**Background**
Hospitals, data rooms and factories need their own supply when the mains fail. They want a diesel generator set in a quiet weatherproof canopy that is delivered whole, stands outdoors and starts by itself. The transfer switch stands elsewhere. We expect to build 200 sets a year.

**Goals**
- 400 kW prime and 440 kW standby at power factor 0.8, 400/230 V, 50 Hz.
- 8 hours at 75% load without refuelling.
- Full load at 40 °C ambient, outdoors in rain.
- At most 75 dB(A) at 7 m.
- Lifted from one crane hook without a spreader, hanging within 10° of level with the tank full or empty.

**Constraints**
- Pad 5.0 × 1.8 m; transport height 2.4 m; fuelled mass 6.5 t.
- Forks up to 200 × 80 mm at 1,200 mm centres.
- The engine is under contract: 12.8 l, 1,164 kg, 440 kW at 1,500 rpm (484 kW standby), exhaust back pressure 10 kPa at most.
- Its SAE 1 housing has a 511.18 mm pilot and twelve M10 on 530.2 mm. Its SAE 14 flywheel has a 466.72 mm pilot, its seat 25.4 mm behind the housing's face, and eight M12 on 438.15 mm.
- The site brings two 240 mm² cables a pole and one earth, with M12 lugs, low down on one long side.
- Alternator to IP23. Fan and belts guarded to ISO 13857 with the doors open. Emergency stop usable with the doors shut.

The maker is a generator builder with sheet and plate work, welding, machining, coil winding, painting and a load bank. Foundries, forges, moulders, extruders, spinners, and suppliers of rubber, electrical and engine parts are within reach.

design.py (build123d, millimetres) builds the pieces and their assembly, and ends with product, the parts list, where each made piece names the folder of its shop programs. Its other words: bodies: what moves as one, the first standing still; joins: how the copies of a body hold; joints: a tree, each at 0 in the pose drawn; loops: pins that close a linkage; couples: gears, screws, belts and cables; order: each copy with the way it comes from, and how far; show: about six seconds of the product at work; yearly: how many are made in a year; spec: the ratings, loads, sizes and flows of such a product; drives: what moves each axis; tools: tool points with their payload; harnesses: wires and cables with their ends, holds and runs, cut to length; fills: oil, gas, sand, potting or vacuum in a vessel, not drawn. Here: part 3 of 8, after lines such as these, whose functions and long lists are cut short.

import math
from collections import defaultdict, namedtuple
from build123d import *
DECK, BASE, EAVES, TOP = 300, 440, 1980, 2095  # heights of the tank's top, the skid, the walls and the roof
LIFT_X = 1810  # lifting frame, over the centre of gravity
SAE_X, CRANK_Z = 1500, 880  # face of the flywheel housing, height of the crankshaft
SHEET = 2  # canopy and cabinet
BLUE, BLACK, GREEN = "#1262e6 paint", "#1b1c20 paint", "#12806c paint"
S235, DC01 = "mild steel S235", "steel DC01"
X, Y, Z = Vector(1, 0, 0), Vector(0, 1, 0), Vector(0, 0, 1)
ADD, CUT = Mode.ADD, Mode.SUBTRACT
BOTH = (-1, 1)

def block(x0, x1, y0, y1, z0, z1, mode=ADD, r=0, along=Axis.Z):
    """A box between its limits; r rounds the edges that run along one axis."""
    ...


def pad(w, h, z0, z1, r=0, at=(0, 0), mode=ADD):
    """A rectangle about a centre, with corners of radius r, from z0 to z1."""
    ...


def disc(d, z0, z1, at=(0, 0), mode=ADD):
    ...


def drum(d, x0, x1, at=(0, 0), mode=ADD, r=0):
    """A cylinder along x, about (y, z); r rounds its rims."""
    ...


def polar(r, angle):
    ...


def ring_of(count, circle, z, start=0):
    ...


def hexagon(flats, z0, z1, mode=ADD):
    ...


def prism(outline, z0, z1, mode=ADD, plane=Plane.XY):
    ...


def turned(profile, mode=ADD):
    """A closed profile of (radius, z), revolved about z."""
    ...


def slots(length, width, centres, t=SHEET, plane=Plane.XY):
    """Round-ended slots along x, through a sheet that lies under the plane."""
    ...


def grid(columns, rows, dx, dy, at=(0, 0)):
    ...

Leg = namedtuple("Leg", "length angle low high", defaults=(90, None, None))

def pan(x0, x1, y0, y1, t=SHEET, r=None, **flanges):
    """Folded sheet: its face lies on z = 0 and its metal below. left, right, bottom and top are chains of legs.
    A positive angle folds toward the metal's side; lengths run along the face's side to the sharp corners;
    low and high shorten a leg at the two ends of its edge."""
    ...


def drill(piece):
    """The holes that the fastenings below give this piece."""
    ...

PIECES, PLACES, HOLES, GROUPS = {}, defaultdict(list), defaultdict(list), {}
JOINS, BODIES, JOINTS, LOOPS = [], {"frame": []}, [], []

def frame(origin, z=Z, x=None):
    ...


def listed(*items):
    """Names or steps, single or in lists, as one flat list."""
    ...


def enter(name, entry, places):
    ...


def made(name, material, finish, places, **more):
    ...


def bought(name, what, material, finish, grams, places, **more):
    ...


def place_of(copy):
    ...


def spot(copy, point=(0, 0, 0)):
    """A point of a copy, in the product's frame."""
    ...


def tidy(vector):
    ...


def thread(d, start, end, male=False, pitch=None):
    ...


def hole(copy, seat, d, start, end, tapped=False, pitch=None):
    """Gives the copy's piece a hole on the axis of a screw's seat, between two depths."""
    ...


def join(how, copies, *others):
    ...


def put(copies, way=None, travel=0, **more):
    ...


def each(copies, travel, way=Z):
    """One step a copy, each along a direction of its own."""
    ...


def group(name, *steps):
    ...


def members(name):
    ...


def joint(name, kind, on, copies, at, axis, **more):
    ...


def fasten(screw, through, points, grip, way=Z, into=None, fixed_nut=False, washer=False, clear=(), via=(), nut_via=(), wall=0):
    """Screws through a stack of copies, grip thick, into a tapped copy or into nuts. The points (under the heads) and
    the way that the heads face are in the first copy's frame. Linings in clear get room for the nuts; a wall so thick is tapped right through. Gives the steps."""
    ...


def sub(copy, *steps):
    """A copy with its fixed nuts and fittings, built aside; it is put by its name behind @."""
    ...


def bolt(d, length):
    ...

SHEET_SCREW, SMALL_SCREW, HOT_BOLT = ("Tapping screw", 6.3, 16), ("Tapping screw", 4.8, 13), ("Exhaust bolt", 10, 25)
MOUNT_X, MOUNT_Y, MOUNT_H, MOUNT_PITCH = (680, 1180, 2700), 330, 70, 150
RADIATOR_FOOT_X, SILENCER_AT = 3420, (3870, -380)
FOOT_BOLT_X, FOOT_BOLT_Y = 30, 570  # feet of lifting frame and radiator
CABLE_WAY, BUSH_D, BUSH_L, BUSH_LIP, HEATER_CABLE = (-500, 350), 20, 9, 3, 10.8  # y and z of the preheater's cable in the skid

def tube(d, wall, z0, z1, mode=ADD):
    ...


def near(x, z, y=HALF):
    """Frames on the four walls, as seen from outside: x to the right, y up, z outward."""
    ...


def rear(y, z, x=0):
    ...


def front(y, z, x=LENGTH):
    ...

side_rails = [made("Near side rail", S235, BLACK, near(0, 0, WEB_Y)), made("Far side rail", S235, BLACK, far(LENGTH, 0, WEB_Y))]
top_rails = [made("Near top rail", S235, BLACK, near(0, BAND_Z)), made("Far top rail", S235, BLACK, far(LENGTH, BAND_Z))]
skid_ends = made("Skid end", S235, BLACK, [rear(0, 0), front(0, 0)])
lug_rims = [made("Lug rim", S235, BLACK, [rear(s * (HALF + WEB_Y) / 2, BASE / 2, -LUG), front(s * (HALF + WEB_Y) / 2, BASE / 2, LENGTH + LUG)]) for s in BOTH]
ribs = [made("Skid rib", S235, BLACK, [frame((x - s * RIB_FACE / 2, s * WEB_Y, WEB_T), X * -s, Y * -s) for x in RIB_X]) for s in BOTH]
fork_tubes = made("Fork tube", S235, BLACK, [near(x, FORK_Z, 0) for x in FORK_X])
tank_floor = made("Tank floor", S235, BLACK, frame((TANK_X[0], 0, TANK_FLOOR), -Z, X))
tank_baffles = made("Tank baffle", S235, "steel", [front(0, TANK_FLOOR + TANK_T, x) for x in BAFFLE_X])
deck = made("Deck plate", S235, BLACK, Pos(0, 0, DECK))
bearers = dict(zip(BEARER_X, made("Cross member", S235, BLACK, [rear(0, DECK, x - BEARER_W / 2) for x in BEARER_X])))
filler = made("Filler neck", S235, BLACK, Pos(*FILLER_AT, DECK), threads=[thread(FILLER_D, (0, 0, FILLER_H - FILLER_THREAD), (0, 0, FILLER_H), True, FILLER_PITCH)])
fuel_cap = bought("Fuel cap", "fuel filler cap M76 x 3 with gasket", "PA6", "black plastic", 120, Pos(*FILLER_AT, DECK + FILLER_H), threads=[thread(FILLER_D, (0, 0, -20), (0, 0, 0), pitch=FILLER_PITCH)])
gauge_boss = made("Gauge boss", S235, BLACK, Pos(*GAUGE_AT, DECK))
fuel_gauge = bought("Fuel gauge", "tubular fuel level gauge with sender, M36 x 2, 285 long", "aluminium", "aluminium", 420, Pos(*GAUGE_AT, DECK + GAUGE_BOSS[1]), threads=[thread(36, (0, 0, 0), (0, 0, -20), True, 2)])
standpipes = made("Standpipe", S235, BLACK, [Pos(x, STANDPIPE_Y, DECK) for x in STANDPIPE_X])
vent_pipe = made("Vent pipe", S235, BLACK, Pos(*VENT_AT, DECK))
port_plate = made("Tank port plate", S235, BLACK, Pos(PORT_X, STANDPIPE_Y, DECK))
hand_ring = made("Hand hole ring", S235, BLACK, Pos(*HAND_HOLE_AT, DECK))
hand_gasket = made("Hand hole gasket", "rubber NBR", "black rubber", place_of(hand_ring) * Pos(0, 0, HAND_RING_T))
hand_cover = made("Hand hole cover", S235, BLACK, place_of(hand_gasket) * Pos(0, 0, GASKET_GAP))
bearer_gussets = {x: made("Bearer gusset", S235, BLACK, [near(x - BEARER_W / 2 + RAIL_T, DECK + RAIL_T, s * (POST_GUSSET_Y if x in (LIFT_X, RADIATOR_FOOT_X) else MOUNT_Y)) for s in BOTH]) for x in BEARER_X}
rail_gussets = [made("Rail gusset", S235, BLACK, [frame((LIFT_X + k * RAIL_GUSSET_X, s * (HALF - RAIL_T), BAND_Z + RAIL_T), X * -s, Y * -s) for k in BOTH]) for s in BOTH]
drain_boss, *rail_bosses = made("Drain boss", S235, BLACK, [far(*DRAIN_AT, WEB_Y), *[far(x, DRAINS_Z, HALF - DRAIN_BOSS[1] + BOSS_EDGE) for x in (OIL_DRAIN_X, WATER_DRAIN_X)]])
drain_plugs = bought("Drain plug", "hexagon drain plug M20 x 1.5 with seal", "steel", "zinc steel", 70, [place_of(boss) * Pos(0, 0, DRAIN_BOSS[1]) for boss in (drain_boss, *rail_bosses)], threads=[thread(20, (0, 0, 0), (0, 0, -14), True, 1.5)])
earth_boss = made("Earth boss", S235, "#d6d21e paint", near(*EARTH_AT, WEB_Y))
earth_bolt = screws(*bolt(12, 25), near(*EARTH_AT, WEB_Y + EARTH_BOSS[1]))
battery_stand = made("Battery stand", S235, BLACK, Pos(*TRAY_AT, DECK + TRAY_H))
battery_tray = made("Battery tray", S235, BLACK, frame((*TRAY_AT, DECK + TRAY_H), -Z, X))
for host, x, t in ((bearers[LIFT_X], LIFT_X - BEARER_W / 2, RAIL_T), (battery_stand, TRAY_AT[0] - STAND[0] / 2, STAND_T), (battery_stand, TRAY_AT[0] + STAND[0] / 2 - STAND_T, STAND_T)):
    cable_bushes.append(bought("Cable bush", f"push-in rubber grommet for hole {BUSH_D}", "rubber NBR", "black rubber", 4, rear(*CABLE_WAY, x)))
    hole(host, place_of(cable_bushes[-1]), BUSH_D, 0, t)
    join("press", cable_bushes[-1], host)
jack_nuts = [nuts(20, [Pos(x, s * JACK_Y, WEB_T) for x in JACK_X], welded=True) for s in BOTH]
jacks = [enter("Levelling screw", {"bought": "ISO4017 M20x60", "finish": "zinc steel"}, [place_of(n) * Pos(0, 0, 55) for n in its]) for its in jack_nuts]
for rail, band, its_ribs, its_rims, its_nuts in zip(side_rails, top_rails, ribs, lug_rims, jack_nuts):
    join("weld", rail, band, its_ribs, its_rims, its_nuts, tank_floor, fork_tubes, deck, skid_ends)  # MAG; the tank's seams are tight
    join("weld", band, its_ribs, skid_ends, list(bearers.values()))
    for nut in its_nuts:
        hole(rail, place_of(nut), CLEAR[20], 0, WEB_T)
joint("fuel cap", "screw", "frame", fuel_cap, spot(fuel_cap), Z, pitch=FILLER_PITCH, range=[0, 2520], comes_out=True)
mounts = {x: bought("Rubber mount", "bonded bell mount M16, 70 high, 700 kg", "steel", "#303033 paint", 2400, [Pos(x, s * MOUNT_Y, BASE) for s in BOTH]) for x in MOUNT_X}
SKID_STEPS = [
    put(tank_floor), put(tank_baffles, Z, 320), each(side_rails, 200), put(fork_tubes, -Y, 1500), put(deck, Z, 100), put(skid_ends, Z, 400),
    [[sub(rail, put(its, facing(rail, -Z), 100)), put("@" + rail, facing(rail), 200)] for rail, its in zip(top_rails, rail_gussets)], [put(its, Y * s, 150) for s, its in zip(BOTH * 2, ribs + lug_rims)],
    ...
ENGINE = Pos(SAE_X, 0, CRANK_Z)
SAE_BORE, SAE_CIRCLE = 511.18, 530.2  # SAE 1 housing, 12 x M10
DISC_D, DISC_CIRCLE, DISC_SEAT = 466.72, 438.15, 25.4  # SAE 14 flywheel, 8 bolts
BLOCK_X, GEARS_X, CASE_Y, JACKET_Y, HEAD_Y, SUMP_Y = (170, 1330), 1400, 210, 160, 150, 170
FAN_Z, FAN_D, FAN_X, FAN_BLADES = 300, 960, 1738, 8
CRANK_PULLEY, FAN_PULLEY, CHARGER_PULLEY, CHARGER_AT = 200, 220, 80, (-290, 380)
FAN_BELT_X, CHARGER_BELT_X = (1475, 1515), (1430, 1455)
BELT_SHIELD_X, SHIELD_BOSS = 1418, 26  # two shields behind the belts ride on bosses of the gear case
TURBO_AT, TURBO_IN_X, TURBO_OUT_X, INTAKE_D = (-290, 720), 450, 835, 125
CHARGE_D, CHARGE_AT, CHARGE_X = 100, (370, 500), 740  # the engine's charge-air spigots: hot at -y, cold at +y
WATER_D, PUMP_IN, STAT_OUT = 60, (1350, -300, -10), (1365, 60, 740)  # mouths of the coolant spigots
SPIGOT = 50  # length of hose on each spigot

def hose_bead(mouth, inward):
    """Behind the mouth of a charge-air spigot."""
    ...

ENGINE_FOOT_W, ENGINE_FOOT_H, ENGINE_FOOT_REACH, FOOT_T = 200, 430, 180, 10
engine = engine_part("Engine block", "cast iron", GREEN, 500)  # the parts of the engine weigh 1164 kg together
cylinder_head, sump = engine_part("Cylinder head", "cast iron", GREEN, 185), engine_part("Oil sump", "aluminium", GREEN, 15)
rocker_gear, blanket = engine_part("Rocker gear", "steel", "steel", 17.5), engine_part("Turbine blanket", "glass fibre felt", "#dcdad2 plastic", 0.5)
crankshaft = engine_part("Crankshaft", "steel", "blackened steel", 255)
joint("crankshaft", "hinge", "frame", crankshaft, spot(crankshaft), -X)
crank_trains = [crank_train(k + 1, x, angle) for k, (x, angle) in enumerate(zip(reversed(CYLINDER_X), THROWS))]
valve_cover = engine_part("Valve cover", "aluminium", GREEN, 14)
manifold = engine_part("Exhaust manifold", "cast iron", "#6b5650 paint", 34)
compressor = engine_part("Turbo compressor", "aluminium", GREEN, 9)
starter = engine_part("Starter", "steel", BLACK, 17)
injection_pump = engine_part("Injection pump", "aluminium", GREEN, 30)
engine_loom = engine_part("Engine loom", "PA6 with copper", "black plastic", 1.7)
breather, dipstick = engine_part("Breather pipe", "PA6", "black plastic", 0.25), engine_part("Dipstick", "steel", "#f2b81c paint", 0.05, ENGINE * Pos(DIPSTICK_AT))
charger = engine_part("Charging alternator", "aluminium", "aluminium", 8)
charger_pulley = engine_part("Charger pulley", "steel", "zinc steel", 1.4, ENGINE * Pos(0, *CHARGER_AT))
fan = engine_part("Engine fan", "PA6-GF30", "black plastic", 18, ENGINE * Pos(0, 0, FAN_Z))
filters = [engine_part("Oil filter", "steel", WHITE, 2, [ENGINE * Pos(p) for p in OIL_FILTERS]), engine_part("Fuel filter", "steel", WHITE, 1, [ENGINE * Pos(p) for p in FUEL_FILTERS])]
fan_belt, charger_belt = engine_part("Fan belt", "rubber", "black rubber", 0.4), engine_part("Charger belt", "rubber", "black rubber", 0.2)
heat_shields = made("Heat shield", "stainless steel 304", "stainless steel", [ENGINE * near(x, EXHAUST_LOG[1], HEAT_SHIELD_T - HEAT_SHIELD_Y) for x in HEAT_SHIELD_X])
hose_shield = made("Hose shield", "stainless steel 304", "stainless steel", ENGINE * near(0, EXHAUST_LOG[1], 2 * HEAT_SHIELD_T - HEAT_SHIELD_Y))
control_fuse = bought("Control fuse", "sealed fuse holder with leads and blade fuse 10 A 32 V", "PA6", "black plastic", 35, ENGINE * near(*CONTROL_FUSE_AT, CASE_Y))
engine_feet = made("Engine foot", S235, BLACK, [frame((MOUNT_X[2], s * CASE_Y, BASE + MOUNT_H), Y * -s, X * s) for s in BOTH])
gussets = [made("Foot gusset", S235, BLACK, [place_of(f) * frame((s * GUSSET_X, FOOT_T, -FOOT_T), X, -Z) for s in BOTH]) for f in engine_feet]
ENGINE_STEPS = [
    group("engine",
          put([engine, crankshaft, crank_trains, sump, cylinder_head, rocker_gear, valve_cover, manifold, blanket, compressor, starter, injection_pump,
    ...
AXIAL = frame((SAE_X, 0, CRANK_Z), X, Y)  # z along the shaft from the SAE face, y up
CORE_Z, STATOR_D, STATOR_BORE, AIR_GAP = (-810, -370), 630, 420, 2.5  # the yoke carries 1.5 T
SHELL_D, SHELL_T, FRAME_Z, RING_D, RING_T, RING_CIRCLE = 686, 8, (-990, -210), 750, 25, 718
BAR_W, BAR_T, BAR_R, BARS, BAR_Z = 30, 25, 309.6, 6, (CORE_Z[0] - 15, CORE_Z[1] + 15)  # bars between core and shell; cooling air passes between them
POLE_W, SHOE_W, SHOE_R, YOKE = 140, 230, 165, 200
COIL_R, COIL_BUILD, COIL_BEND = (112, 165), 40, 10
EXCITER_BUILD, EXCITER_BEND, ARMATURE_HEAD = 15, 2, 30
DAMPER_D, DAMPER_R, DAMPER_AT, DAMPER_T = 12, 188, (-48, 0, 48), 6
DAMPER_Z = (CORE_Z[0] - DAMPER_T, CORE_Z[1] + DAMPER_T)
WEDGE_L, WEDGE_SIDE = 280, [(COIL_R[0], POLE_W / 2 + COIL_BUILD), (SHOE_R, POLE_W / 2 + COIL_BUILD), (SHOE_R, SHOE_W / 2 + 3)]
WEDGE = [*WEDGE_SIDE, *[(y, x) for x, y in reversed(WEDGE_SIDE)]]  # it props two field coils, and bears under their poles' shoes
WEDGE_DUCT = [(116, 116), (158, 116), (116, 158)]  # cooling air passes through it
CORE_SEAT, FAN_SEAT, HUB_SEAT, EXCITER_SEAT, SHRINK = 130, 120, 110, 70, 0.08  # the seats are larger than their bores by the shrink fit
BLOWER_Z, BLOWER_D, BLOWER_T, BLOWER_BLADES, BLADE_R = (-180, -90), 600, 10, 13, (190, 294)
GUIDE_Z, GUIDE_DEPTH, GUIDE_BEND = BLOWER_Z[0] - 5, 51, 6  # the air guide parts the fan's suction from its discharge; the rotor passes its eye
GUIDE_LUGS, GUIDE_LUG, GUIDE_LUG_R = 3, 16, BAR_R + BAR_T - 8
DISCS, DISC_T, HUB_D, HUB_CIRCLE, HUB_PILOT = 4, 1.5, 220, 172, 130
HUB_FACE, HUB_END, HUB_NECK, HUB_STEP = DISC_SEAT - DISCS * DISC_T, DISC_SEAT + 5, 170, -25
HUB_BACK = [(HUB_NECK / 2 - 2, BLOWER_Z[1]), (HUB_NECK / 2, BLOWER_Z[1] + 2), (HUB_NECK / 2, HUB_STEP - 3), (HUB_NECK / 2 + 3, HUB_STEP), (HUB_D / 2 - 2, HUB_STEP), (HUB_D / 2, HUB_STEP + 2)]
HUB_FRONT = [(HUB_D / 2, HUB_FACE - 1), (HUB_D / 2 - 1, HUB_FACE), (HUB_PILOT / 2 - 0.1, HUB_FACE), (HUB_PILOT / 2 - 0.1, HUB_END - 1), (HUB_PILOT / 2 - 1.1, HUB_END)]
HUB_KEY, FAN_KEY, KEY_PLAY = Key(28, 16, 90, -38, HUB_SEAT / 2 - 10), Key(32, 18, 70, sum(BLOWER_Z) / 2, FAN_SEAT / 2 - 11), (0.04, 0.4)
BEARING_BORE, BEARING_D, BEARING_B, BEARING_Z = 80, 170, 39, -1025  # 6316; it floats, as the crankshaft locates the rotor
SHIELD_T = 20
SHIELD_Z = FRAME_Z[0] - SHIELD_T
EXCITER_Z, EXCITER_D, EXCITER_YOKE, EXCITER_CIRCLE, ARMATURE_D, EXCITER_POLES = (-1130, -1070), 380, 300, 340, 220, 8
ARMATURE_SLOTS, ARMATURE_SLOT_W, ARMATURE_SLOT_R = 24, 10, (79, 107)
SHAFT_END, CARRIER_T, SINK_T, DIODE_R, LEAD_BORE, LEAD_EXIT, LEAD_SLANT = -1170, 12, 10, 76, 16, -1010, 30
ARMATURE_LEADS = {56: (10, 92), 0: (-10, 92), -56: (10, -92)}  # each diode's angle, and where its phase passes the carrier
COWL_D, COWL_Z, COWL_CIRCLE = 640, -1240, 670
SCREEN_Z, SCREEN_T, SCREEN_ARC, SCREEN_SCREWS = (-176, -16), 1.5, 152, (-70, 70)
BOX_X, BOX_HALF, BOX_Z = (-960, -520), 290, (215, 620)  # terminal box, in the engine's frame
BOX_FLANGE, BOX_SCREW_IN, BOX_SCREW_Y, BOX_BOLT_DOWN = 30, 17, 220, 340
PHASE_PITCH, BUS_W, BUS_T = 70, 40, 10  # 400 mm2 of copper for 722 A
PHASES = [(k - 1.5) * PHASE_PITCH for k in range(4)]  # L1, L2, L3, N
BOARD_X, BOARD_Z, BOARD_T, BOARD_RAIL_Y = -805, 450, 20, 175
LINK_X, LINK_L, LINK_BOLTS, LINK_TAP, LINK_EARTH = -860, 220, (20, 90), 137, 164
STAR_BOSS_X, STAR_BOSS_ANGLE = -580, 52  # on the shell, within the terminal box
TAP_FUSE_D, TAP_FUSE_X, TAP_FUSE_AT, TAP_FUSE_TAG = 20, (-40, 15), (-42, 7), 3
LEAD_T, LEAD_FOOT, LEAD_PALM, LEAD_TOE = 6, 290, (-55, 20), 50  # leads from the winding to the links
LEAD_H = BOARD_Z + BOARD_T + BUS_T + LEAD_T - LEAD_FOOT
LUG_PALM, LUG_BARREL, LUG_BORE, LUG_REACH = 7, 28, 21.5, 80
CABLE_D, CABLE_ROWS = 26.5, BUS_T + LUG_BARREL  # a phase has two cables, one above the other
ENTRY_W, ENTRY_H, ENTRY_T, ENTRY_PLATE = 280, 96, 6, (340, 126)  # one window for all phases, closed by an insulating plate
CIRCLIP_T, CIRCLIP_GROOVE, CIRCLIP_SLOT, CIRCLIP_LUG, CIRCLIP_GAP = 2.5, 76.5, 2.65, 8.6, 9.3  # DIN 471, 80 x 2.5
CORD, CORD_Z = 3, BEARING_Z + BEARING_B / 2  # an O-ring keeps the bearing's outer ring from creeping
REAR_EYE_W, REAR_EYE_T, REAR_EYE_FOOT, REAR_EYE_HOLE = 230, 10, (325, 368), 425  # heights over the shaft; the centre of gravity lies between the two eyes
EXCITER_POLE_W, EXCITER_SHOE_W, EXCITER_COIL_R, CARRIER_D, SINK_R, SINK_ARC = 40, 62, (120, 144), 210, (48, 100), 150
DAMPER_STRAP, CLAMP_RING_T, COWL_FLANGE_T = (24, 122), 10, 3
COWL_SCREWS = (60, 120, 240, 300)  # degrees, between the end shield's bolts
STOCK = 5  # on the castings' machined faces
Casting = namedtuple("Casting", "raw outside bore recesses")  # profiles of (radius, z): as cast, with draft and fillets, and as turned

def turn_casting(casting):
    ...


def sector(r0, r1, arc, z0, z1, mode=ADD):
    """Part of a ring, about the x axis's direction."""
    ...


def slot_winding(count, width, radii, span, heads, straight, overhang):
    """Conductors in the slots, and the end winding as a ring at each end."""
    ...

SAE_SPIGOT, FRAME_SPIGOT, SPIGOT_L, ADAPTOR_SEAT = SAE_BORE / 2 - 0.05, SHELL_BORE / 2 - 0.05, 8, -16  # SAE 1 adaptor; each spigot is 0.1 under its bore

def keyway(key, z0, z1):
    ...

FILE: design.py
def make_rotor_core():
    with BuildPart() as p:
        with BuildSketch(Plane.XY.offset(CORE_Z[0])):
            Rectangle(YOKE, YOKE)
            with PolarLocations(SHOE_R / 2, 4):
                Rectangle(SHOE_R, POLE_W)
            with PolarLocations(SHOE_R + 25, 4):
                Rectangle(50, SHOE_W)
            Circle(STATOR_BORE / 2 - AIR_GAP, mode=Mode.INTERSECT)
            Circle(CORE_SEAT / 2, mode=CUT)
            with PolarLocations(DAMPER_R, 4):
                with Locations(*[(0, y) for y in DAMPER_AT]):
                    Circle(DAMPER_D / 2 + 0.1, mode=CUT)
        extrude(amount=CORE_Z[1] - CORE_Z[0])
    return p.part


def pole_coil(radii, width, span, build, bend):
    with BuildPart() as p:
        block(*radii, -width / 2 - build, width / 2 + build, span[0] - bend - build, span[1] + bend + build, r=bend + build, along=Axis.X)
        block(*radii, -width / 2, width / 2, span[0] - bend, span[1] + bend, CUT, bend, Axis.X)
    return p.part


def make_field_coil():
    return pole_coil(COIL_R, POLE_W, CORE_Z, COIL_BUILD, COIL_BEND)


def make_coil_wedge():
    with BuildPart() as p:
        prism(WEDGE, -WEDGE_L / 2, WEDGE_L / 2)
        prism(WEDGE_DUCT, -WEDGE_L / 2, WEDGE_L / 2, CUT)
    return p.part


def make_damper_bar():
    with BuildPart() as p:
        disc(DAMPER_D, *DAMPER_Z)
    return p.part


def make_damper_strap():
    with BuildPart() as p:
        pad(*DAMPER_STRAP, 0, DAMPER_T, 10)
        with Locations(*[(0, y) for y in DAMPER_AT]):
            disc(DAMPER_D + 0.2, 0, DAMPER_T, mode=CUT)
    return p.part


def fan_casting():
    (z0, z1), seat, rim = BLOWER_Z, FAN_SEAT / 2, BLOWER_D / 2
    return Casting([(seat - STOCK, z0 - STOCK), (82, z0 - STOCK), (86, z1 - BLOWER_T, 8), (rim + STOCK, z1 - BLOWER_T), (rim + STOCK + 1, z1 + STOCK), (seat - STOCK - 3, z1 + STOCK)],
                   [(rim, z0), (rim, z1)], [(seat + 1, z0), (seat, z0 + 1), (seat, z1)], [])


def fan_blades():
    root, middle, length = BLOWER_Z[1] - BLOWER_T, sum(BLADE_R) / 2, BLADE_R[1] - BLADE_R[0]
    with BuildPart() as blade:
        with BuildSketch(Plane((middle, 0, root), X, -Z)):
            SlotOverall(length, 10)
        extrude(amount=root - BLOWER_Z[0] - 2, taper=1.5)
        pad(length + 10, 20, root, root + 2, at=(middle, 0))
        fillet(blade.faces().filter_by(Plane.XY).sort_by(Axis.Z)[1].inner_wires()[0].edges(), 4)
    with PolarLocations(0, BLOWER_BLADES):
        add(blade.part)


def make_alternator_fan():
    """A key drives it, as its shrink fit slackens when hot; the coupling hub keeps it against its shoulder."""
    casting = fan_casting()
    with BuildPart() as p:
        turned(casting.raw)
        fan_blades()
        turn_casting(casting)
        keyway(FAN_KEY, *BLOWER_Z)
    return p.part


def make_coupling_hub():
    r = HUB_SEAT / 2
    with BuildPart() as p:
        turned([(r, BLOWER_Z[1] + 1), (r + 1, BLOWER_Z[1]), *HUB_BACK, *HUB_FRONT, (r + 1, HUB_END), (r, HUB_END - 1)])
        keyway(HUB_KEY, BLOWER_Z[1], HUB_END)
        drill("Coupling hub")
    return p.part


def make_flex_disc():
    with BuildPart() as p:  # SAE 14 disc
        disc(DISC_D - 0.1, 0, DISC_T)
        disc(HUB_PILOT, 0, DISC_T, mode=CUT)
        drill("Flex disc")
    return p.part


def make_disc_clamp_ring():
    with BuildPart() as p:
        tube(HUB_D, (HUB_D - HUB_PILOT) / 2, 0, CLAMP_RING_T)
        drill("Disc clamp ring")
    return p.part


def make_bearing_outer_ring():
    mean, rim = (BEARING_BORE + BEARING_D) / 4, 0.1 * (BEARING_D - BEARING_BORE)
    with BuildPart() as p:
        disc(BEARING_D, 0, BEARING_B)
        chamfer(p.edges().filter_by(GeomType.CIRCLE), 2.1)
        disc(2 * (mean - rim) + 0.1, 0, BEARING_B, mode=CUT)
        disc(2 * (mean + rim), 0.15 * BEARING_B, 0.85 * BEARING_B, mode=CUT)
    return p.part


def make_bearing_inner_ring():
    mean, rim = (BEARING_BORE + BEARING_D) / 4, 0.1 * (BEARING_D - BEARING_BORE)
    with BuildPart() as p:
        disc(2 * (mean - rim), 0, BEARING_B)
        disc(2 * (mean + rim) - 0.1, 0.17 * BEARING_B, 0.83 * BEARING_B)  # balls and cage
        disc(BEARING_BORE, 0, BEARING_B, mode=CUT)
    return p.part


def make_exciter_stator():
    with BuildPart() as p:
        with BuildSketch(Plane.XY.offset(EXCITER_Z[0])):
            Circle(EXCITER_D / 2)
            Circle(EXCITER_YOKE / 2, mode=CUT)
            with PolarLocations(135, EXCITER_POLES):
                Rectangle(40, EXCITER_POLE_W)
            with PolarLocations(ARMATURE_D / 2, EXCITER_POLES):
                Rectangle(2 * EXCITER_COIL_R[0] - ARMATURE_D, EXCITER_SHOE_W)
            Circle(ARMATURE_D / 2 + 1, mode=CUT)
        extrude(amount=EXCITER_Z[1] - EXCITER_Z[0])
        drill("Exciter stator")
    return p.part


def make_exciter_coil():
    return pole_coil(EXCITER_COIL_R, EXCITER_POLE_W, EXCITER_Z, EXCITER_BUILD, EXCITER_BEND)


def make_exciter_armature():
    with BuildPart() as p:
        with BuildSketch(Plane.XY.offset(EXCITER_Z[0])):
            Circle(ARMATURE_D / 2)
            Circle(EXCITER_SEAT / 2, mode=CUT)
            with PolarLocations(sum(ARMATURE_SLOT_R) / 2, ARMATURE_SLOTS):
                Rectangle(ARMATURE_SLOT_R[1] - ARMATURE_SLOT_R[0], ARMATURE_SLOT_W, mode=CUT)
            with PolarLocations(ARMATURE_D / 2, ARMATURE_SLOTS):
                Rectangle(10, 3, mode=CUT)
        extrude(amount=EXCITER_Z[1] - EXCITER_Z[0])
    return p.part


def make_armature_winding():
    return slot_winding(ARMATURE_SLOTS, ARMATURE_SLOT_W, ARMATURE_SLOT_R, EXCITER_Z, (75, 108), 6, ARMATURE_HEAD)


def make_rectifier_carrier():
    with BuildPart() as p:
        disc(CARRIER_D, -CARRIER_T, 0)
        disc(LEAD_BORE, -CARRIER_T, 0, mode=CUT)
        with Locations(*ARMATURE_LEADS.values()):
            disc(8, -CARRIER_T, 0, mode=CUT)
        drill("Rectifier carrier")
    return p.part


def make_diode_plate():
    with BuildPart() as p:
        sector(*SINK_R, SINK_ARC, -SINK_T, 0)
        drill("Diode plate")
    return p.part


def make_diode():
    with BuildPart() as p:
        turned([(0, -9), (4, -9), (4, 0), (7, 0), (7, 14), (2, 14), (2, 26), (0, 26)])
        hexagon(17, 0, 5)
    return p.part


VARISTOR_R, VARISTOR_SCREWS = 58, 50


def make_varistor():
    with BuildPart() as p:
        pad(34, 26, 0, 12, 4)
        pad(VARISTOR_SCREWS + 11, 11, 0, 1, 3)
        drill("Varistor")
    return p.part


def terminal_box_end(name, window):
    """A saddle on the shell, with flanges for the cover."""
    side = BOX_HALF - SHEET
    with BuildPart() as p:
        pan(-side, side, BOX_Z[0], BOX_Z[1] - SHEET, left=[Leg(BOX_FLANGE, high=5)], right=[Leg(BOX_FLANGE, high=5)], top=[Leg(BOX_FLANGE, 90, 5, 5)])
        disc(SHELL_D, 1, -BOX_FLANGE - 1, mode=CUT)
        if window:
            pad(ENTRY_W, ENTRY_H, 0, -SHEET, 10, (0, BOARD_Z + BOARD_T + BUS_T / 2), CUT)
        drill(name)
    return p.part


def make_terminal_box_back():
    return terminal_box_end("Terminal box back", False)


def make_terminal_box_front():
    return terminal_box_end("Terminal box front", True)


def make_terminal_box_cover():
    side = [Leg(BOX_Z[1] - BOX_Z[0] + 20)]
    with BuildPart() as p:
        pan(0, BOX_X[1] - BOX_X[0], -BOX_HALF, BOX_HALF, bottom=side, top=side)
        drill("Terminal box cover")
    return p.part


def make_board_rail():
    half = (BOX_X[1] - BOX_X[0]) / 2 - SHEET
    with BuildPart() as p:
        pan(-half, half, -18, 22, 3, top=[Leg(30)])
        drill("Board rail")
    return p.part


def make_terminal_board():
    with BuildPart() as p:
        pad(150, 2 * BOARD_RAIL_Y + 36, 0, BOARD_T, 8)
        drill("Terminal board")
    return p.part


def make_terminal_link():
    with BuildPart() as p:
        block(0, LINK_L, -BUS_W / 2, BUS_W / 2, 0, BUS_T)
        drill("Terminal link")
    return p.part


def make_stator_lead():
    with BuildPart() as p:
        pan(*LEAD_PALM, -BUS_W / 2, BUS_W / 2, LEAD_T, left=[Leg(LEAD_H), Leg(LEAD_TOE)])
        drill("Stator lead")
    return p.part


def make_cable_lug():
    with BuildPart() as p:  # lug M12
        block(-19, 38, -19, 19, 0, LUG_PALM, r=8)
        drum(LUG_BARREL, 30, LUG_REACH, (0, LUG_BARREL / 2 + 0.1))
        drum(LUG_BORE, LUG_REACH - 1, LUG_REACH, (0, LUG_BARREL / 2 + 0.1), CUT)  # the conductor fills the barrel
        disc(13, 0, LUG_PALM, mode=CUT)
    return p.part


def make_cable_entry_plate():
    with BuildPart() as p:
        pad(*ENTRY_PLATE, 0, ENTRY_T, 8)
        with Locations(*grid(4, 2, PHASE_PITCH, CABLE_ROWS)):
            disc(CABLE_D + 3.5, 0, ENTRY_T, mode=CUT)
        drill("Cable entry plate")
    return p.part


def make_voltage_regulator():
    with BuildPart() as p:
        pad(150, 100, 0, 4, 5)
        pad(110, 90, 4, 32, 4)
        drill("Voltage regulator")
    return p.part


def make_regulator_fuse():
    """Its tag is bolted straight onto the link, so that no unfused wire leaves it."""
    with BuildPart() as p:
        block(-8, 8, TAP_FUSE_AT[0], 8, 0, TAP_FUSE_TAG, r=3)
        drum(TAP_FUSE_D, *TAP_FUSE_X, TAP_FUSE_AT, r=3)
        drill("Regulator fuse")
    return p.part


def lug_pair(bar, seat):
    """Two lugs back to back on the end of a bar; seat lies on the bar's face, with x along the cables."""
    lugs = bought("Cable lug", "tubular cable lug 240 mm2, M12, tinned", "copper", "tin", 190, [seat, seat * Pos(0, 0, -BUS_T) * Rot(180, 0, 0)])
    return lugs, [each(lugs, 12), fasten(bolt(12, 50), [lugs[0], bar, lugs[1]], [(0, 0, LUG_PALM)], BUS_T + 2 * LUG_PALM, washer=True)]


def entry_plate(wall, seat):
    plate = made("Cable entry plate", "GPO-3 laminate", "#8c2a20 plastic", seat)
    return plate, [each(plate, 40), fasten(SHEET_SCREW, plate, [(*at, ENTRY_T) for at in grid(2, 2, ENTRY_W + 32, ENTRY_H)], ENTRY_T, into=wall)]


def around(count, start=0, place=Pos()):
    return [AXIAL * Rot(0, 0, start + 360 * k / count) * place for k in range(count)]


CORE_STEEL, WINDING, COPPER = "electrical steel M400-50A", "copper winding", "copper ETP"
shell = made("Stator shell", S235, BLACK, AXIAL)
frame_rings = made("Frame ring", S235, BLACK, [AXIAL * Pos(0, 0, FRAME_Z[0]) * Rot(0, 180, 0), AXIAL * Pos(0, 0, FRAME_Z[1])])
cradles = made("Alternator cradle", S235, BLACK, [frame((x, 0, BASE + MOUNT_H), -Z, X) for x in MOUNT_X[:2]])
alternator_eye = made("Alternator eye", S235, BLACK, near(SAE_X - 330, CRANK_Z + SHELL_D / 2, 0))
rear_eye = made("Rear eye", S235, BLACK, AXIAL * Pos(0, 0, SHIELD_Z))
air_guide = made("Air guide", DC01, BLACK, AXIAL * Pos(0, 0, GUIDE_Z) * Rot(0, 180, 0))
guide_lugs = made("Air guide lug", S235, BLACK, around(GUIDE_LUGS, 90, Pos(GUIDE_LUG_R, 0, GUIDE_Z - GUIDE_DEPTH)))
stator_core, stator_winding = made("Stator core", CORE_STEEL, "steel", AXIAL), made("Stator winding", WINDING, "copper", AXIAL)
stator_bars = made("Stator bar", S235, "steel", around(BARS))
adaptor, shield = made("Drive adaptor", "cast iron", BLACK, AXIAL), made("End shield", "cast iron", BLACK, AXIAL)
screens = made("Outlet screen", DC01, BLACK, around(2))
cowl = [made("Cowl flange", DC01, BLACK, AXIAL * Pos(0, 0, SHIELD_Z)), made("Cowl band", DC01, BLACK, AXIAL), made("Cowl grille", DC01, BLACK, AXIAL * Pos(0, 0, COWL_Z + SHEET))]
shaft, rotor_core = made("Rotor shaft", "steel C45", "steel", AXIAL), made("Rotor core", "electrical steel M800-65A", "steel", AXIAL)
hub_key = bought("Hub key", "parallel key 28 x 16 x 90, DIN 6885 A", "steel C45", "steel", 295, AXIAL)
fan_key = bought("Fan key", "parallel key 32 x 18 x 70, DIN 6885 A", "steel C45", "steel", 285, AXIAL)
field_coils = made("Field coil", WINDING, "copper", around(4))
coil_wedges = made("Coil wedge", "aluminium 6063-T6", "aluminium", around(4, place=Pos(0, 0, sum(CORE_Z) / 2)))
damper_bars = [made("Damper bar", COPPER, "copper", [pole * Pos(DAMPER_R, y, 0) for y in DAMPER_AT]) for pole in around(4)]
damper_straps = [made("Damper strap", COPPER, "copper", [pole * Pos(DAMPER_R, 0, z) for z in (CORE_Z[0] - DAMPER_T, CORE_Z[1])]) for pole in around(4)]
blower, hub = made("Alternator fan", "aluminium A356", "aluminium", AXIAL), made("Coupling hub", "steel C45", "blackened steel", AXIAL)
flex_discs = made("Flex disc", "spring steel", "blackened steel", [AXIAL * Pos(0, 0, HUB_FACE + k * DISC_T) for k in range(DISCS)])
clamp_ring = made("Disc clamp ring", S235, "blackened steel", AXIAL * Pos(0, 0, DISC_SEAT))
bearing = [bought(f"Bearing {ring} ring", "deep groove ball bearing 6316 sealed, 80 x 170 x 39, 130 kN", "bearing steel 100Cr6", "ground steel", grams, AXIAL * Pos(0, 0, BEARING_Z)) for ring, grams in (("outer", 1872), ("inner", 1728))]
circlip = bought("Shaft circlip", "shaft circlip DIN 471 80 x 2.5, groove 76.5 x 2.65", "spring steel", "blackened steel", 28, AXIAL * Pos(0, 0, BEARING_Z - CIRCLIP_T), flexible=True)
o_ring = enter("Bearing O-ring", {"bought": "ORING 170x3", "finish": "black rubber"}, AXIAL * Pos(0, 0, CORD_Z))
exciter_stator, exciter_coils = made("Exciter stator", "electrical steel M800-65A", "steel", AXIAL), made("Exciter coil", WINDING, "copper", around(EXCITER_POLES))
armature, armature_winding = made("Exciter armature", CORE_STEEL, "steel", AXIAL), made("Armature winding", WINDING, "copper", AXIAL)
carrier = made("Rectifier carrier", "G10 laminate", "#b9b46a plastic", AXIAL * Pos(0, 0, SHAFT_END))
diode_plates = made("Diode plate", "aluminium 6061-T6", "aluminium", around(2, place=Pos(0, 0, SHAFT_END - CARRIER_T)))
diodes = [bought(f"{kind} diode", f"stud diode 70 A 1200 V, M8, {kind.lower()} on the stud", "copper", "nickel", 20, [place_of(plate) * frame((*polar(DIODE_R, a), -SINK_T), -Z) for a in ARMATURE_LEADS], threads=[thread(8, (0, 0, 0), (0, 0, -9), True)])
          for kind, plate in zip(("Cathode", "Anode"), diode_plates)]
varistors = bought("Varistor", "block varistor 275 V with two tabs", "cast epoxy", "#28489a plastic", 28, around(2, place=frame((0, VARISTOR_R, SHAFT_END - CARRIER_T - SINK_T), -Z, X)))
for diode in diodes[0]:
    hole(diode_plates[0], place_of(diode), 8, 0, SINK_T, True)
box_back, box_front = made("Terminal box back", DC01, BLACK, ENGINE * rear(0, 0, BOX_X[0])), made("Terminal box front", DC01, BLACK, ENGINE * front(0, 0, BOX_X[1]))
box_cover = made("Terminal box cover", DC01, BLACK, ENGINE * Pos(BOX_X[0], 0, BOX_Z[1]))
board_rails = made("Board rail", S235, BLACK, [ENGINE * frame((sum(BOX_X) / 2, s * BOARD_RAIL_Y, BOARD_Z), Z, X * s) for s in BOTH])
terminal_board = made("Terminal board", "GPO-3 laminate", "#8c2a20 plastic", ENGINE * Pos(BOARD_X, 0, BOARD_Z))
links = made("Terminal link", COPPER, "tin", [ENGINE * Pos(LINK_X, y, BOARD_Z + BOARD_T) for y in PHASES])
stator_leads = made("Stator lead", COPPER, "copper", [place_of(link) * Pos(LINK_BOLTS[0], 0, BUS_T + LEAD_T) for link in links])
link_lugs, link_lug_steps = zip(*[lug_pair(link, place_of(link) * Pos(LINK_L - 20, 0, BUS_T)) for link in links])
box_entry, box_entry_steps = entry_plate(box_front, place_of(box_front) * Pos(0, BOARD_Z + BOARD_T + BUS_T / 2, 0))
regulator = bought("Voltage regulator", "automatic voltage regulator, potted, 230 V sensing, 90 V 4 A out", "PA6", "black plastic", 450, ENGINE * front(0, 530, BOX_X[0] + SHEET))
regulator_fuse = bought("Regulator fuse", "bolt-on fuse holder with cartridge 10 x 38, 6 A gG 500 V 120 kA", "PA6 with copper", "black plastic", 35, place_of(links[0]) * Pos(LINK_TAP, 0, BUS_T))
star_boss = made("Earth boss", S235, BLACK, ENGINE * frame((STAR_BOSS_X, *polar(SHELL_D / 2, STAR_BOSS_ANGLE)), (0, *polar(1, STAR_BOSS_ANGLE)), X))

join("weld", shell, frame_rings, cradles, alternator_eye, star_boss, stator_bars, guide_lugs, box_back, box_front)
join("weld", stator_core, stator_bars)
join("weld", board_rails, box_back, box_front)
join("weld", cowl[1], cowl[0], cowl[2])
join("press", shaft, rotor_core, blower, hub, bearing[1], armature)  # shrunk on
for core, windings in ((stator_core, stator_winding), (rotor_core, field_coils), (exciter_stator, exciter_coils), (armature, armature_winding)):
    join("glue", windings, core)  # impregnated
join("solder", stator_leads, stator_winding)
join("glue", coil_wedges, rotor_core)
join("press", o_ring, shield)
for its_bars, its_straps in zip(damper_bars, damper_straps):
    join("solder", its_bars, its_straps)  # silver brazed by torch


def through_window(back):
    """A coupling bolt's way: further back, and out by the nearest of the adaptor's windows."""
    def moves(at):
        y, z = math.copysign(260, at.Y), CRANK_Z + math.copysign(160, at.Z - CRANK_Z)
        return [X * -back, Vector(0, y - at.Y, z - at.Z), Y * y]
    return moves


ALTERNATOR_STEPS = [
    group("alternator",
          put(shell), put([stator_bars, guide_lugs], X, 700), each([frame_rings, star_boss], 100), put(cradles, -Z, 200),
          sub(box_back), put("@" + box_back, Z, 300), put(board_rails, X, 800), sub(box_front), put("@" + box_front, path=[tidy(X * 40), tidy(Z * 450)]), put(alternator_eye, Z, 300),
          put(stator_core, X, 700), put(stator_winding, in_place="wound"),
          put(air_guide, X, 100), [fasten(bolt(6, 16), air_guide, [at], SHEET, -Z, into=lug, wall=GUIDE_LUG) for lug, at in zip(guide_lugs[::-1], ring_of(GUIDE_LUGS, 2 * GUIDE_LUG_R, GUIDE_DEPTH - SHEET, 90 + 360 / GUIDE_LUGS))],
          group("rotor",
                put(shaft), put(rotor_core, -X, 850), put(damper_bars, -X, 850), [put([its[k] for its in damper_straps], X * s, 450) for k, s in enumerate(BOTH)],
                put(field_coils, in_place="wound"), put(coil_wedges, X, 500), put(fan_key, Z, 300), put(blower, X, 250), put(hub_key, Z, 300), put(hub, X, 150)),
          put("@rotor", X, 1100), put(adaptor, X, 300),
          fasten(bolt(12, 40), adaptor, ring_of(12, RING_CIRCLE, FRAME_Z[1] + SHIELD_T, 15), SHIELD_T, into=frame_rings[1], wall=RING_T),
          [put(d, X, 50) for d in [*flex_discs, clamp_ring]], fasten(bolt(16, 40), [clamp_ring, flex_discs], ring_of(8, HUB_CIRCLE, CLAMP_RING_T, 22.5), CLAMP_RING_T + DISCS * DISC_T, into=hub),
          put(bearing, -X, 250), put(circlip, -X, 200), sub(shield, put(o_ring, X, 60)), put("@" + shield, -X, 250),
          fasten(bolt(12, 40), shield, [at for at in ring_of(12, RING_CIRCLE, SHIELD_Z, 15) if at[1] < REAR_EYE_FOOT[0]], SHIELD_T, -Z, into=frame_rings[0], wall=RING_T),
          put(rear_eye, -X, 100),
          fasten(bolt(12, 50), [rear_eye, shield], [at for at in ring_of(12, RING_CIRCLE, -REAR_EYE_T, 15) if at[1] > REAR_EYE_FOOT[0]], REAR_EYE_T + SHIELD_T, -Z, into=frame_rings[0], wall=RING_T),
          group("exciter rotor", put(armature), put(armature_winding, in_place="wound")), put("@exciter rotor", -X, 200),
          group("exciter field", put(exciter_stator), put(exciter_coils, in_place="wound")), put("@exciter field", -X, 200),
          fasten(bolt(12, 80), exciter_stator, ring_of(4, EXCITER_CIRCLE, EXCITER_Z[0], 45), EXCITER_Z[1] - EXCITER_Z[0], -Z, into=shield),
          group("rectifier", put(carrier), put(diode_plates, -X, 50), put(diodes, -X, 50),
                [fasten(bolt(6, 30), [plate, carrier], [(*polar(DIODE_R, s * 28), -SINK_T) for s in BOTH], SINK_T + CARRIER_T, -Z) for plate in diode_plates], put(varistors, -X, 50),
                [fasten(("Pan screw", 5, 10), its, [(s * VARISTOR_SCREWS / 2, 0, 1)], 1, into=plate) for k, its in zip(BOTH, varistors) for s, plate in zip(BOTH, diode_plates[::k])]),
          put("@rectifier", -X, 100), fasten(bolt(10, 30), carrier, ring_of(2, 38, -CARRIER_T), CARRIER_T, -Z, into=shaft),
          put(regulator, X, 100), fasten(SMALL_SCREW, regulator, [(*at, 4) for at in grid(2, 2, 132, 70)], 4, into=box_back),

          group("terminals", put(terminal_board), put(links, Z, 50), put(stator_leads, -X, 100), link_lug_steps,
                put(regulator_fuse, Z, 50), fasten(bolt(6, 16), regulator_fuse, [(0, 0, TAP_FUSE_TAG)], TAP_FUSE_TAG, into=links[0]),
                [[fasten(bolt(12, 60), [lead, link, terminal_board], [(0, 0, 0)], LEAD_T + BUS_T + BOARD_T, washer=True),
                  fasten(bolt(12, 50), [link, terminal_board], [(LINK_BOLTS[1], 0, BUS_T)], BUS_T + BOARD_T, washer=True)] for lead, link in zip(stator_leads, links)]),
          put("@terminals", Z, 250),
          [fasten(bolt(8, 40), [terminal_board, rail], [(x, s * BOARD_RAIL_Y, BOARD_T) for x in (-50, 50)], BOARD_T + 3, nut_via=[Z * -20]) for s, rail in zip(BOTH, board_rails)], box_entry_steps),
    put("@alternator", path=[tidy(X * -80), tidy(Z * 1500)]),
    fasten(bolt(10, 40), adaptor, ring_of(12, SAE_CIRCLE, ADAPTOR_SEAT, 15), -ADAPTOR_SEAT, -Z, into=engine, via=through_window(16)),
    fasten(bolt(12, 30), flex_discs, ring_of(8, DISC_CIRCLE, 0, 22.5), DISCS * DISC_T, -Z, into=crankshaft, via=through_window(55)),
    [fasten(bolt(16, 40), cradle, [(0, -s * MOUNT_Y, -FOOT_T)], FOOT_T, -Z, into=m) for cradle, x in zip(cradles, MOUNT_X) for s, m in zip(BOTH, mounts[x])],
    each(screens, 500, X),
    [fasten(bolt(8, 16), screen, [(*polar(SHELL_D / 2 + SCREEN_T, a), sum(SCREEN_Z) / 2)], SCREEN_T, Vector(polar(1, a)), into=adaptor, wall=SHIELD_T) for screen in screens for a in SCREEN_SCREWS],
]
BOX_COVER_STEPS = [
    group("cowl", put(cowl[0]), put(cowl[1], -X, 50), put(cowl[2], -X, 50)), put("@cowl", -X, 300),
    fasten(bolt(6, 12), cowl[0], [(*polar(COWL_CIRCLE / 2, a), -COWL_FLANGE_T) for a in COWL_SCREWS], COWL_FLANGE_T, -Z, into=shield),
    put(box_cover, Z, 800),
    [[fasten(SHEET_SCREW, box_cover, [(x, s * BOX_SCREW_Y, 0) for s in BOTH], SHEET, into=end),
      [fasten(bolt(8, 16), [box_cover, end], [(x, s * BOX_HALF, -BOX_BOLT_DOWN)], 2 * SHEET, Y * s, fixed_nut=True) for s in BOTH]]
     for x, end in ((BOX_SCREW_IN, box_back), (BOX_X[1] - BOX_X[0] - BOX_SCREW_IN, box_front))],
]
coupling_bolts = [c for name in ("Flange bolt M16x40", "Flange bolt M12x30", "Flange bolt M10x30") for c in (f"{name}-{k + 1}" for k in range(len(PLACES[name])))
                  if math.hypot(spot(c).Y, spot(c).Z - CRANK_Z) < DISC_D / 2 and spot(c).X < SAE_X + 100]
BODIES["crankshaft"] += listed(members("@rotor"), flex_discs, clamp_ring, coupling_bolts, bearing[1], members("@exciter rotor"), members("@rectifier"))
joint("fan", "hinge", "frame", fan, spot(fan, (FAN_BELT_X[0], 0, 0)), -X)
joint("charger", "hinge", "frame", charger_pulley, spot(charger_pulley, (GEARS_X, 0, 0)), -X)

# ================================================================ Cooling, air, exhaust, fuel and batteries, in the engine's frame
CORE_HALF, COOLER_HALF = 530, 650  # half side of the cores, half width over the tanks
COOLER_X, RADIATOR_X, HEADER_H = (1810, 1890), (1890, 2020), 100
COOLER_SPIGOT, CORE_TUBES, TUBE_PITCH, TUBE_T, TANK_WALL = (598, 720), 40, 24, 8, 14
TOP_HOSE_Z, BOTTOM_HOSE_Z = FAN_Z + CORE_HALF + 56, FAN_Z - CORE_HALF - 56
SHROUD_X, GUARD_X, GUARD_DEPTH, SPINDLE_HOLE = 1715, 1560, 210, 150  # the guard stands 132 from the blades, as the engine sways by up to 10
FACE_SLOT, FACE_PITCH, WALL_SLOT, WALL_PITCH = (96, 19), (101, 24), (110, 8), 13  # ISO 13857: slots of 19 lie over 120 from the blades, slots of 8 over 20 from all that turns
BELT_GUARD_Y, BELT_GUARD_Z, BELT_GAP, BELT_LAP = (-420, 240), (-200, 520), 8, 15  # the fixed box ends short of the engine's shields, which overlap it
BELT_GUARD_L, BELT_GUARD_W, BELT_GUARD_H = GUARD_X - BELT_SHIELD_X - BELT_GAP, BELT_GUARD_Y[1] - BELT_GUARD_Y[0], BELT_GUARD_Z[1] - BELT_GUARD_Z[0]
BELT_SHIELD_STEP = FAN_Z + 62  # the shields' parting
VALVE_L, OIL_VALVE, WATER_VALVE, DRAIN_HOSE, TAIL_HEX = 45, (SUMP_Y, 443), (450, 590), 20, 8  # y and z of the valves on sump and radiator, in the product's frame
ISOLATOR_AT, ISOLATOR, ISOLATOR_D = (LIFT_X, 615, 440), 70, 50  # battery isolator, in the product's frame
CHARGE_PIPE_X, CHARGE_BENDS, CHARGE_HOSE_L = (780, 1720), (1020, 1400), 140
CHARGE_STEP = (COOLER_SPIGOT[0] - CHARGE_AT[0], COOLER_SPIGOT[1] - CHARGE_AT[1])
HOSE_WALL, CLIP_T, CLIP_W, SPRING_CLIP, T_CLAMP_W = 5, 0.8, 12, 40, 19  # hoses to 40 across take spring clips, larger ones worm clips, and the charge air T-bolt clamps
BOTTLE_X, BOTTLE_Z, BOTTLE_L, BOTTLE_H, BOTTLE_SPIGOT, BOTTLE_HOSE = 985, 880, 400, 200, (-60, 905), 20  # header tank under the roof hatch
BOTTLE_W, BOTTLE_EARS, BOTTLE_BOLTS, BOTTLE_SLIDE = 240, (300, 312, 16), (240, 280), SPIGOT + 5  # it lies on two ears, whose inserts are outside its wall
BOTTLE_RAIL_Z, BOTTLE_RAIL_W, BOTTLE_RAIL_H, BOTTLE_RAIL_T, BOTTLE_RAIL_END, BOTTLE_RAIL_BOLTS = 1915, 330, 95, 3, 50, 110  # its carrier, in the product's frame
CLEANER_X, CLEANER_D, CLEANER_Y, CLEANER_SEAT = -40, 400, (-20, 500), 505
BELLOWS_L, BELLOWS_CONE, FLANGE_T, EXHAUST_Z, LAGGING, JACKET = 360, (315, 345), 12, 1045, 25, 30
FOLDS, FOLD_START, FOLD_PITCH, FOLD_H = 29, 22, 10, 11  # 10 along and 15 across work each fold by 1.1
BARE_FOLDS, BELLOWS_BLANKET_T = 3, 20  # the blanket leaves room for the flange's bolts
SILENCER_D, SILENCER_Z, TAIL_TOP = 450, (560, 2030), TOP + 26  # in the product's frame
SILENCER_BAFFLES, SILENCER_STUB = (330, 760, 1180), 90
SILENCER_T, SILENCER_PORTS, SILENCER_PORT_D, SILENCER_PORT_R, SILENCER_FOOT = 3, 7, 110, 150, (180, 330)
BULKHEAD_X = SAE_X + RADIATOR_X[1] + SHEET
BOTTLE_RAIL_X = (LIFT_X + 85, BULKHEAD_X - SHEET - BOTTLE_RAIL_T)
HANGER_X, HANGER_T, HANGER_FLANGE, HANGER_SCREW_X, HANGER_SCREW_Z = 22, 3, 60, -38, (245, 285)  # carries the exhaust pipe right behind the bellows, and slides as the pipe grows
STAY_Z, STAY_L, STAY_W, STAY_T, STAY_FLANGE, STAY_BOLTS = 1780, 190, 360, 4, 75, (150, 55)  # steadies the silencer's head
STAY_TRAVEL, JACKET_BANDS = 12, (250, 1000)  # the hot silencer grows by 8, and its stay slides on two shoulder screws
BULKHEAD_Y, BULKHEAD_TOP, EDGE_SEAL, EDGE_SEAL_L = 696, TOP - 14, 14, {"side": 1460, "top": 1370}  # its seals are pressed by 2
BATTERY_L, BATTERY_W, BATTERY_H, BATTERY_POSTS = 513, 189, 200, (225, 55)
POST_D, CLAMP_REACH, CLAMP_Z, CLAMP_BARREL = {"Positive": 19.5, "Negative": 17.9}, 50, 10, 16
EXHAUST_X = TURBO_OUT_X + BELLOWS_L
EXHAUST_RISE = (SILENCER_AT[1] - TURBO_AT[0], EXHAUST_Z - TURBO_AT[1])
PIPE_WALL, EXHAUST_BEND, CHARGE_BEND, EXHAUST_END = 3, 230, 300, SILENCER_AT[0] - SAE_X - SILENCER_D / 2 - 20
ELBOW_ANGLE, ELBOW_CORNER, ELBOW_START = 60, 178, 2  # two weld elbows step the pipe up over the radiator
ELBOW_STEP = Vector(math.hypot(*EXHAUST_RISE) / math.tan(math.radians(ELBOW_ANGLE)), *EXHAUST_RISE)
PIPE_START = X * (ELBOW_START + 2 * ELBOW_CORNER) + ELBOW_STEP
EXHAUST_PIPE_L = round(EXHAUST_END - EXHAUST_X - PIPE_START.X)
CHARGE_RUN = [(x - CHARGE_PIPE_X[0], 0, math.hypot(*CHARGE_STEP) * (k > 1)) for k, x in enumerate((CHARGE_PIPE_X[0], *CHARGE_BENDS, CHARGE_PIPE_X[1]))]
HEATER_AT, HEATER_D, HEATER_H, HEATER_BOX, HEATER_INLET_Z = (MOUNT_X[2], CABLE_WAY[0], 520), 90, 220, 50, 25  # coolant preheater, in the product's frame
HEATER_BACK, HEATER_FLANGE, HEATER_BOLTS, HEATER_CORD = 60, (144, 90), 114, (-62, 0, -25)
TAIL_Z, INLET_D, INLET_L = (150, TAIL_TOP - SILENCER_Z[0]), 159, SILENCER_STUB + 20
LAGGING_END, CLAMP_HALF = BULKHEAD_X + 6, 25


def finned_core(span, turn):
    """Flat tubes from tank to tank, with air ways between them; the fins are left out."""
    x0, x1 = span
    with Locations(frame((0, 0, FAN_Z), X, Y) * Rot(0, 0, turn)):
        with Locations(*grid(1, CORE_TUBES + 1, 0, TUBE_PITCH)):
            pad(2 * (CORE_HALF - 15), TUBE_PITCH - TUBE_T, x0, x1, mode=CUT)
        with Locations(*grid(1, CORE_TUBES, 0, TUBE_PITCH)):
            pad(2 * CORE_HALF, TUBE_T - 3, x0 + TANK_WALL, x1 - 4, mode=CUT)


def spigot(d, x0, x1, at):
    drum(d, x0, x1, at)
    drum(d - 6, x0 - TANK_WALL, x1 + TANK_WALL, at, CUT)


def make_radiator():
    x0, x1 = RADIATOR_X
    foot = RADIATOR_FOOT_X - SAE_X
    with BuildPart() as p:
        block(x0, x1, -COOLER_HALF, COOLER_HALF, FAN_Z - CORE_HALF - HEADER_H, FAN_Z + CORE_HALF + HEADER_H, r=10, along=Axis.Y)
        finned_core(RADIATOR_X, 90)
        for s in BOTH:  # tanks and legs
            block(x0 + TANK_WALL, x1 - 4, 10 - COOLER_HALF, COOLER_HALF - 10, FAN_Z + s * (CORE_HALF - 5), FAN_Z + s * (CORE_HALF + HEADER_H - 6), CUT)
            block(foot - 55, x1, s * (COOLER_HALF - 8), s * COOLER_HALF, BASE - CRANK_Z, FAN_Z - CORE_HALF - 20)
            block(foot - 55, foot + 55, s * (FOOT_BOLT_Y - 35), s * COOLER_HALF, BASE - CRANK_Z, BASE - CRANK_Z + 8)
        spigot(WATER_D, x0 - SPIGOT - 2, x0, (STAT_OUT[1], TOP_HOSE_Z))
        spigot(WATER_D, x0 - SPIGOT - 2, x0, (PUMP_IN[1], BOTTOM_HOSE_Z))
        spigot(BOTTLE_HOSE, x0 - SPIGOT - 2, x0, BOTTLE_SPIGOT)
        drill("Radiator")
    return p.part


def make_charge_air_cooler():
    x0, x1 = COOLER_X
    high = CORE_HALF - SHEET
    with BuildPart() as p:
        block(x0, x1, -COOLER_HALF - 12, COOLER_HALF + 12, FAN_Z - high, FAN_Z + high, r=60, along=Axis.X)
        finned_core(COOLER_X, 0)
        for s in BOTH:
            block(x0 + TANK_WALL, x1 - 4, s * (CORE_HALF - 5), s * COOLER_HALF, FAN_Z - high + 40, FAN_Z + high - 40, CUT)
            spigot(CHARGE_D, x0 - SPIGOT, x0, (s * COOLER_SPIGOT[0], COOLER_SPIGOT[1]))
            hose_bead((x0 - SPIGOT, s * COOLER_SPIGOT[0], COOLER_SPIGOT[1]), X)
        drill("Charge air cooler")
    return p.part


def make_fan_shroud():
    depth = COOLER_X[0] - SHROUD_X
    with BuildPart() as p:
        pan(-CORE_HALF, CORE_HALF, -CORE_HALF, CORE_HALF, left=[Leg(depth)], right=[Leg(depth)], bottom=[Leg(depth + 40)], top=[Leg(depth + 40)])
        disc(FAN_D + 40, 0, -SHEET, mode=CUT)
        drill("Fan shroud")
    return p.part


def make_fan_guard():
    """One half; it slips over the shroud."""
    side, wall, (long, wide) = CORE_HALF + SHEET, [Leg(GUARD_DEPTH)], FACE_SLOT
    lands = [(0, 0, SPINDLE_HOLE / 2 + 5), *[(*h.at[:2], 8) for h in HOLES["Fan guard"]]]
    with BuildPart() as p:
        pan(0.5, side, -side, side, right=wall, bottom=wall, top=wall)
        disc(SPINDLE_HOLE, 0, -SHEET, mode=CUT)
        slots(long, wide, [(u, v) for u, v in grid(5, 43, *FACE_PITCH, (side / 2 - 4, 0)) if all(abs(u - x) > long / 2 + r or abs(v - y) > wide / 2 + r for x, y, r in lands)])
        for at, out, count in (((side, 0), X, 79), *[((side / 2, s * side), Y * s, 39) for s in BOTH]):
            slots(*WALL_SLOT, grid(1, count, 0, WALL_PITCH), plane=Plane((*at, (GUARD_X - SHROUD_X) / 2), Z, out))
        drill("Fan guard")
    return p.part


def make_belt_guard():
    with BuildPart() as p:
        pan(-BELT_GUARD_L, 0, -BELT_GUARD_H / 2, BELT_GUARD_H / 2, right=[Leg(32)])
        slots(*WALL_SLOT, grid(1, 50, 0, WALL_PITCH, (-BELT_GUARD_L / 2 - 2, 0)))
        drill("Belt guard")
    return p.part


def make_belt_cover():
    with BuildPart() as p:
        pan(-BELT_GUARD_L, -5, -BELT_GUARD_W / 2, BELT_GUARD_W / 2, bottom=[Leg(28)], top=[Leg(28)])
        slots(*WALL_SLOT, grid(1, 47, 0, WALL_PITCH, (-BELT_GUARD_L / 2 - 2, 0)))
        drill("Belt cover")
    return p.part


def belt_shield(name, y0, y1, notch):
    with BuildPart() as p:
        block(y0, y1, BELT_GUARD_Z[0] - BELT_LAP, BELT_GUARD_Z[1] + BELT_LAP, 0, -SHEET, r=3)
        block(*notch, 0, -SHEET, CUT)
        for d, at in ((172, (0, 0)), (SPINDLE_HOLE + 4, (0, FAN_Z)), (30, CHARGER_AT)):
            disc(d, 0, -SHEET, at, CUT)
        drill(name)
    return p.part


def make_near_belt_shield():
    return belt_shield("Near belt shield", BELT_GUARD_Y[0] - BELT_LAP, -0.5, (CHARGER_AT[0] - 0.5, 0, BELT_SHIELD_STEP - 0.5, BELT_GUARD_Z[1] + BELT_LAP))


def make_far_belt_shield():
    return belt_shield("Far belt shield", CHARGER_AT[0] + 0.5, BELT_GUARD_Y[1] + BELT_LAP, (CHARGER_AT[0], 0.5, BELT_GUARD_Z[0] - BELT_LAP, BELT_SHIELD_STEP + 0.5))
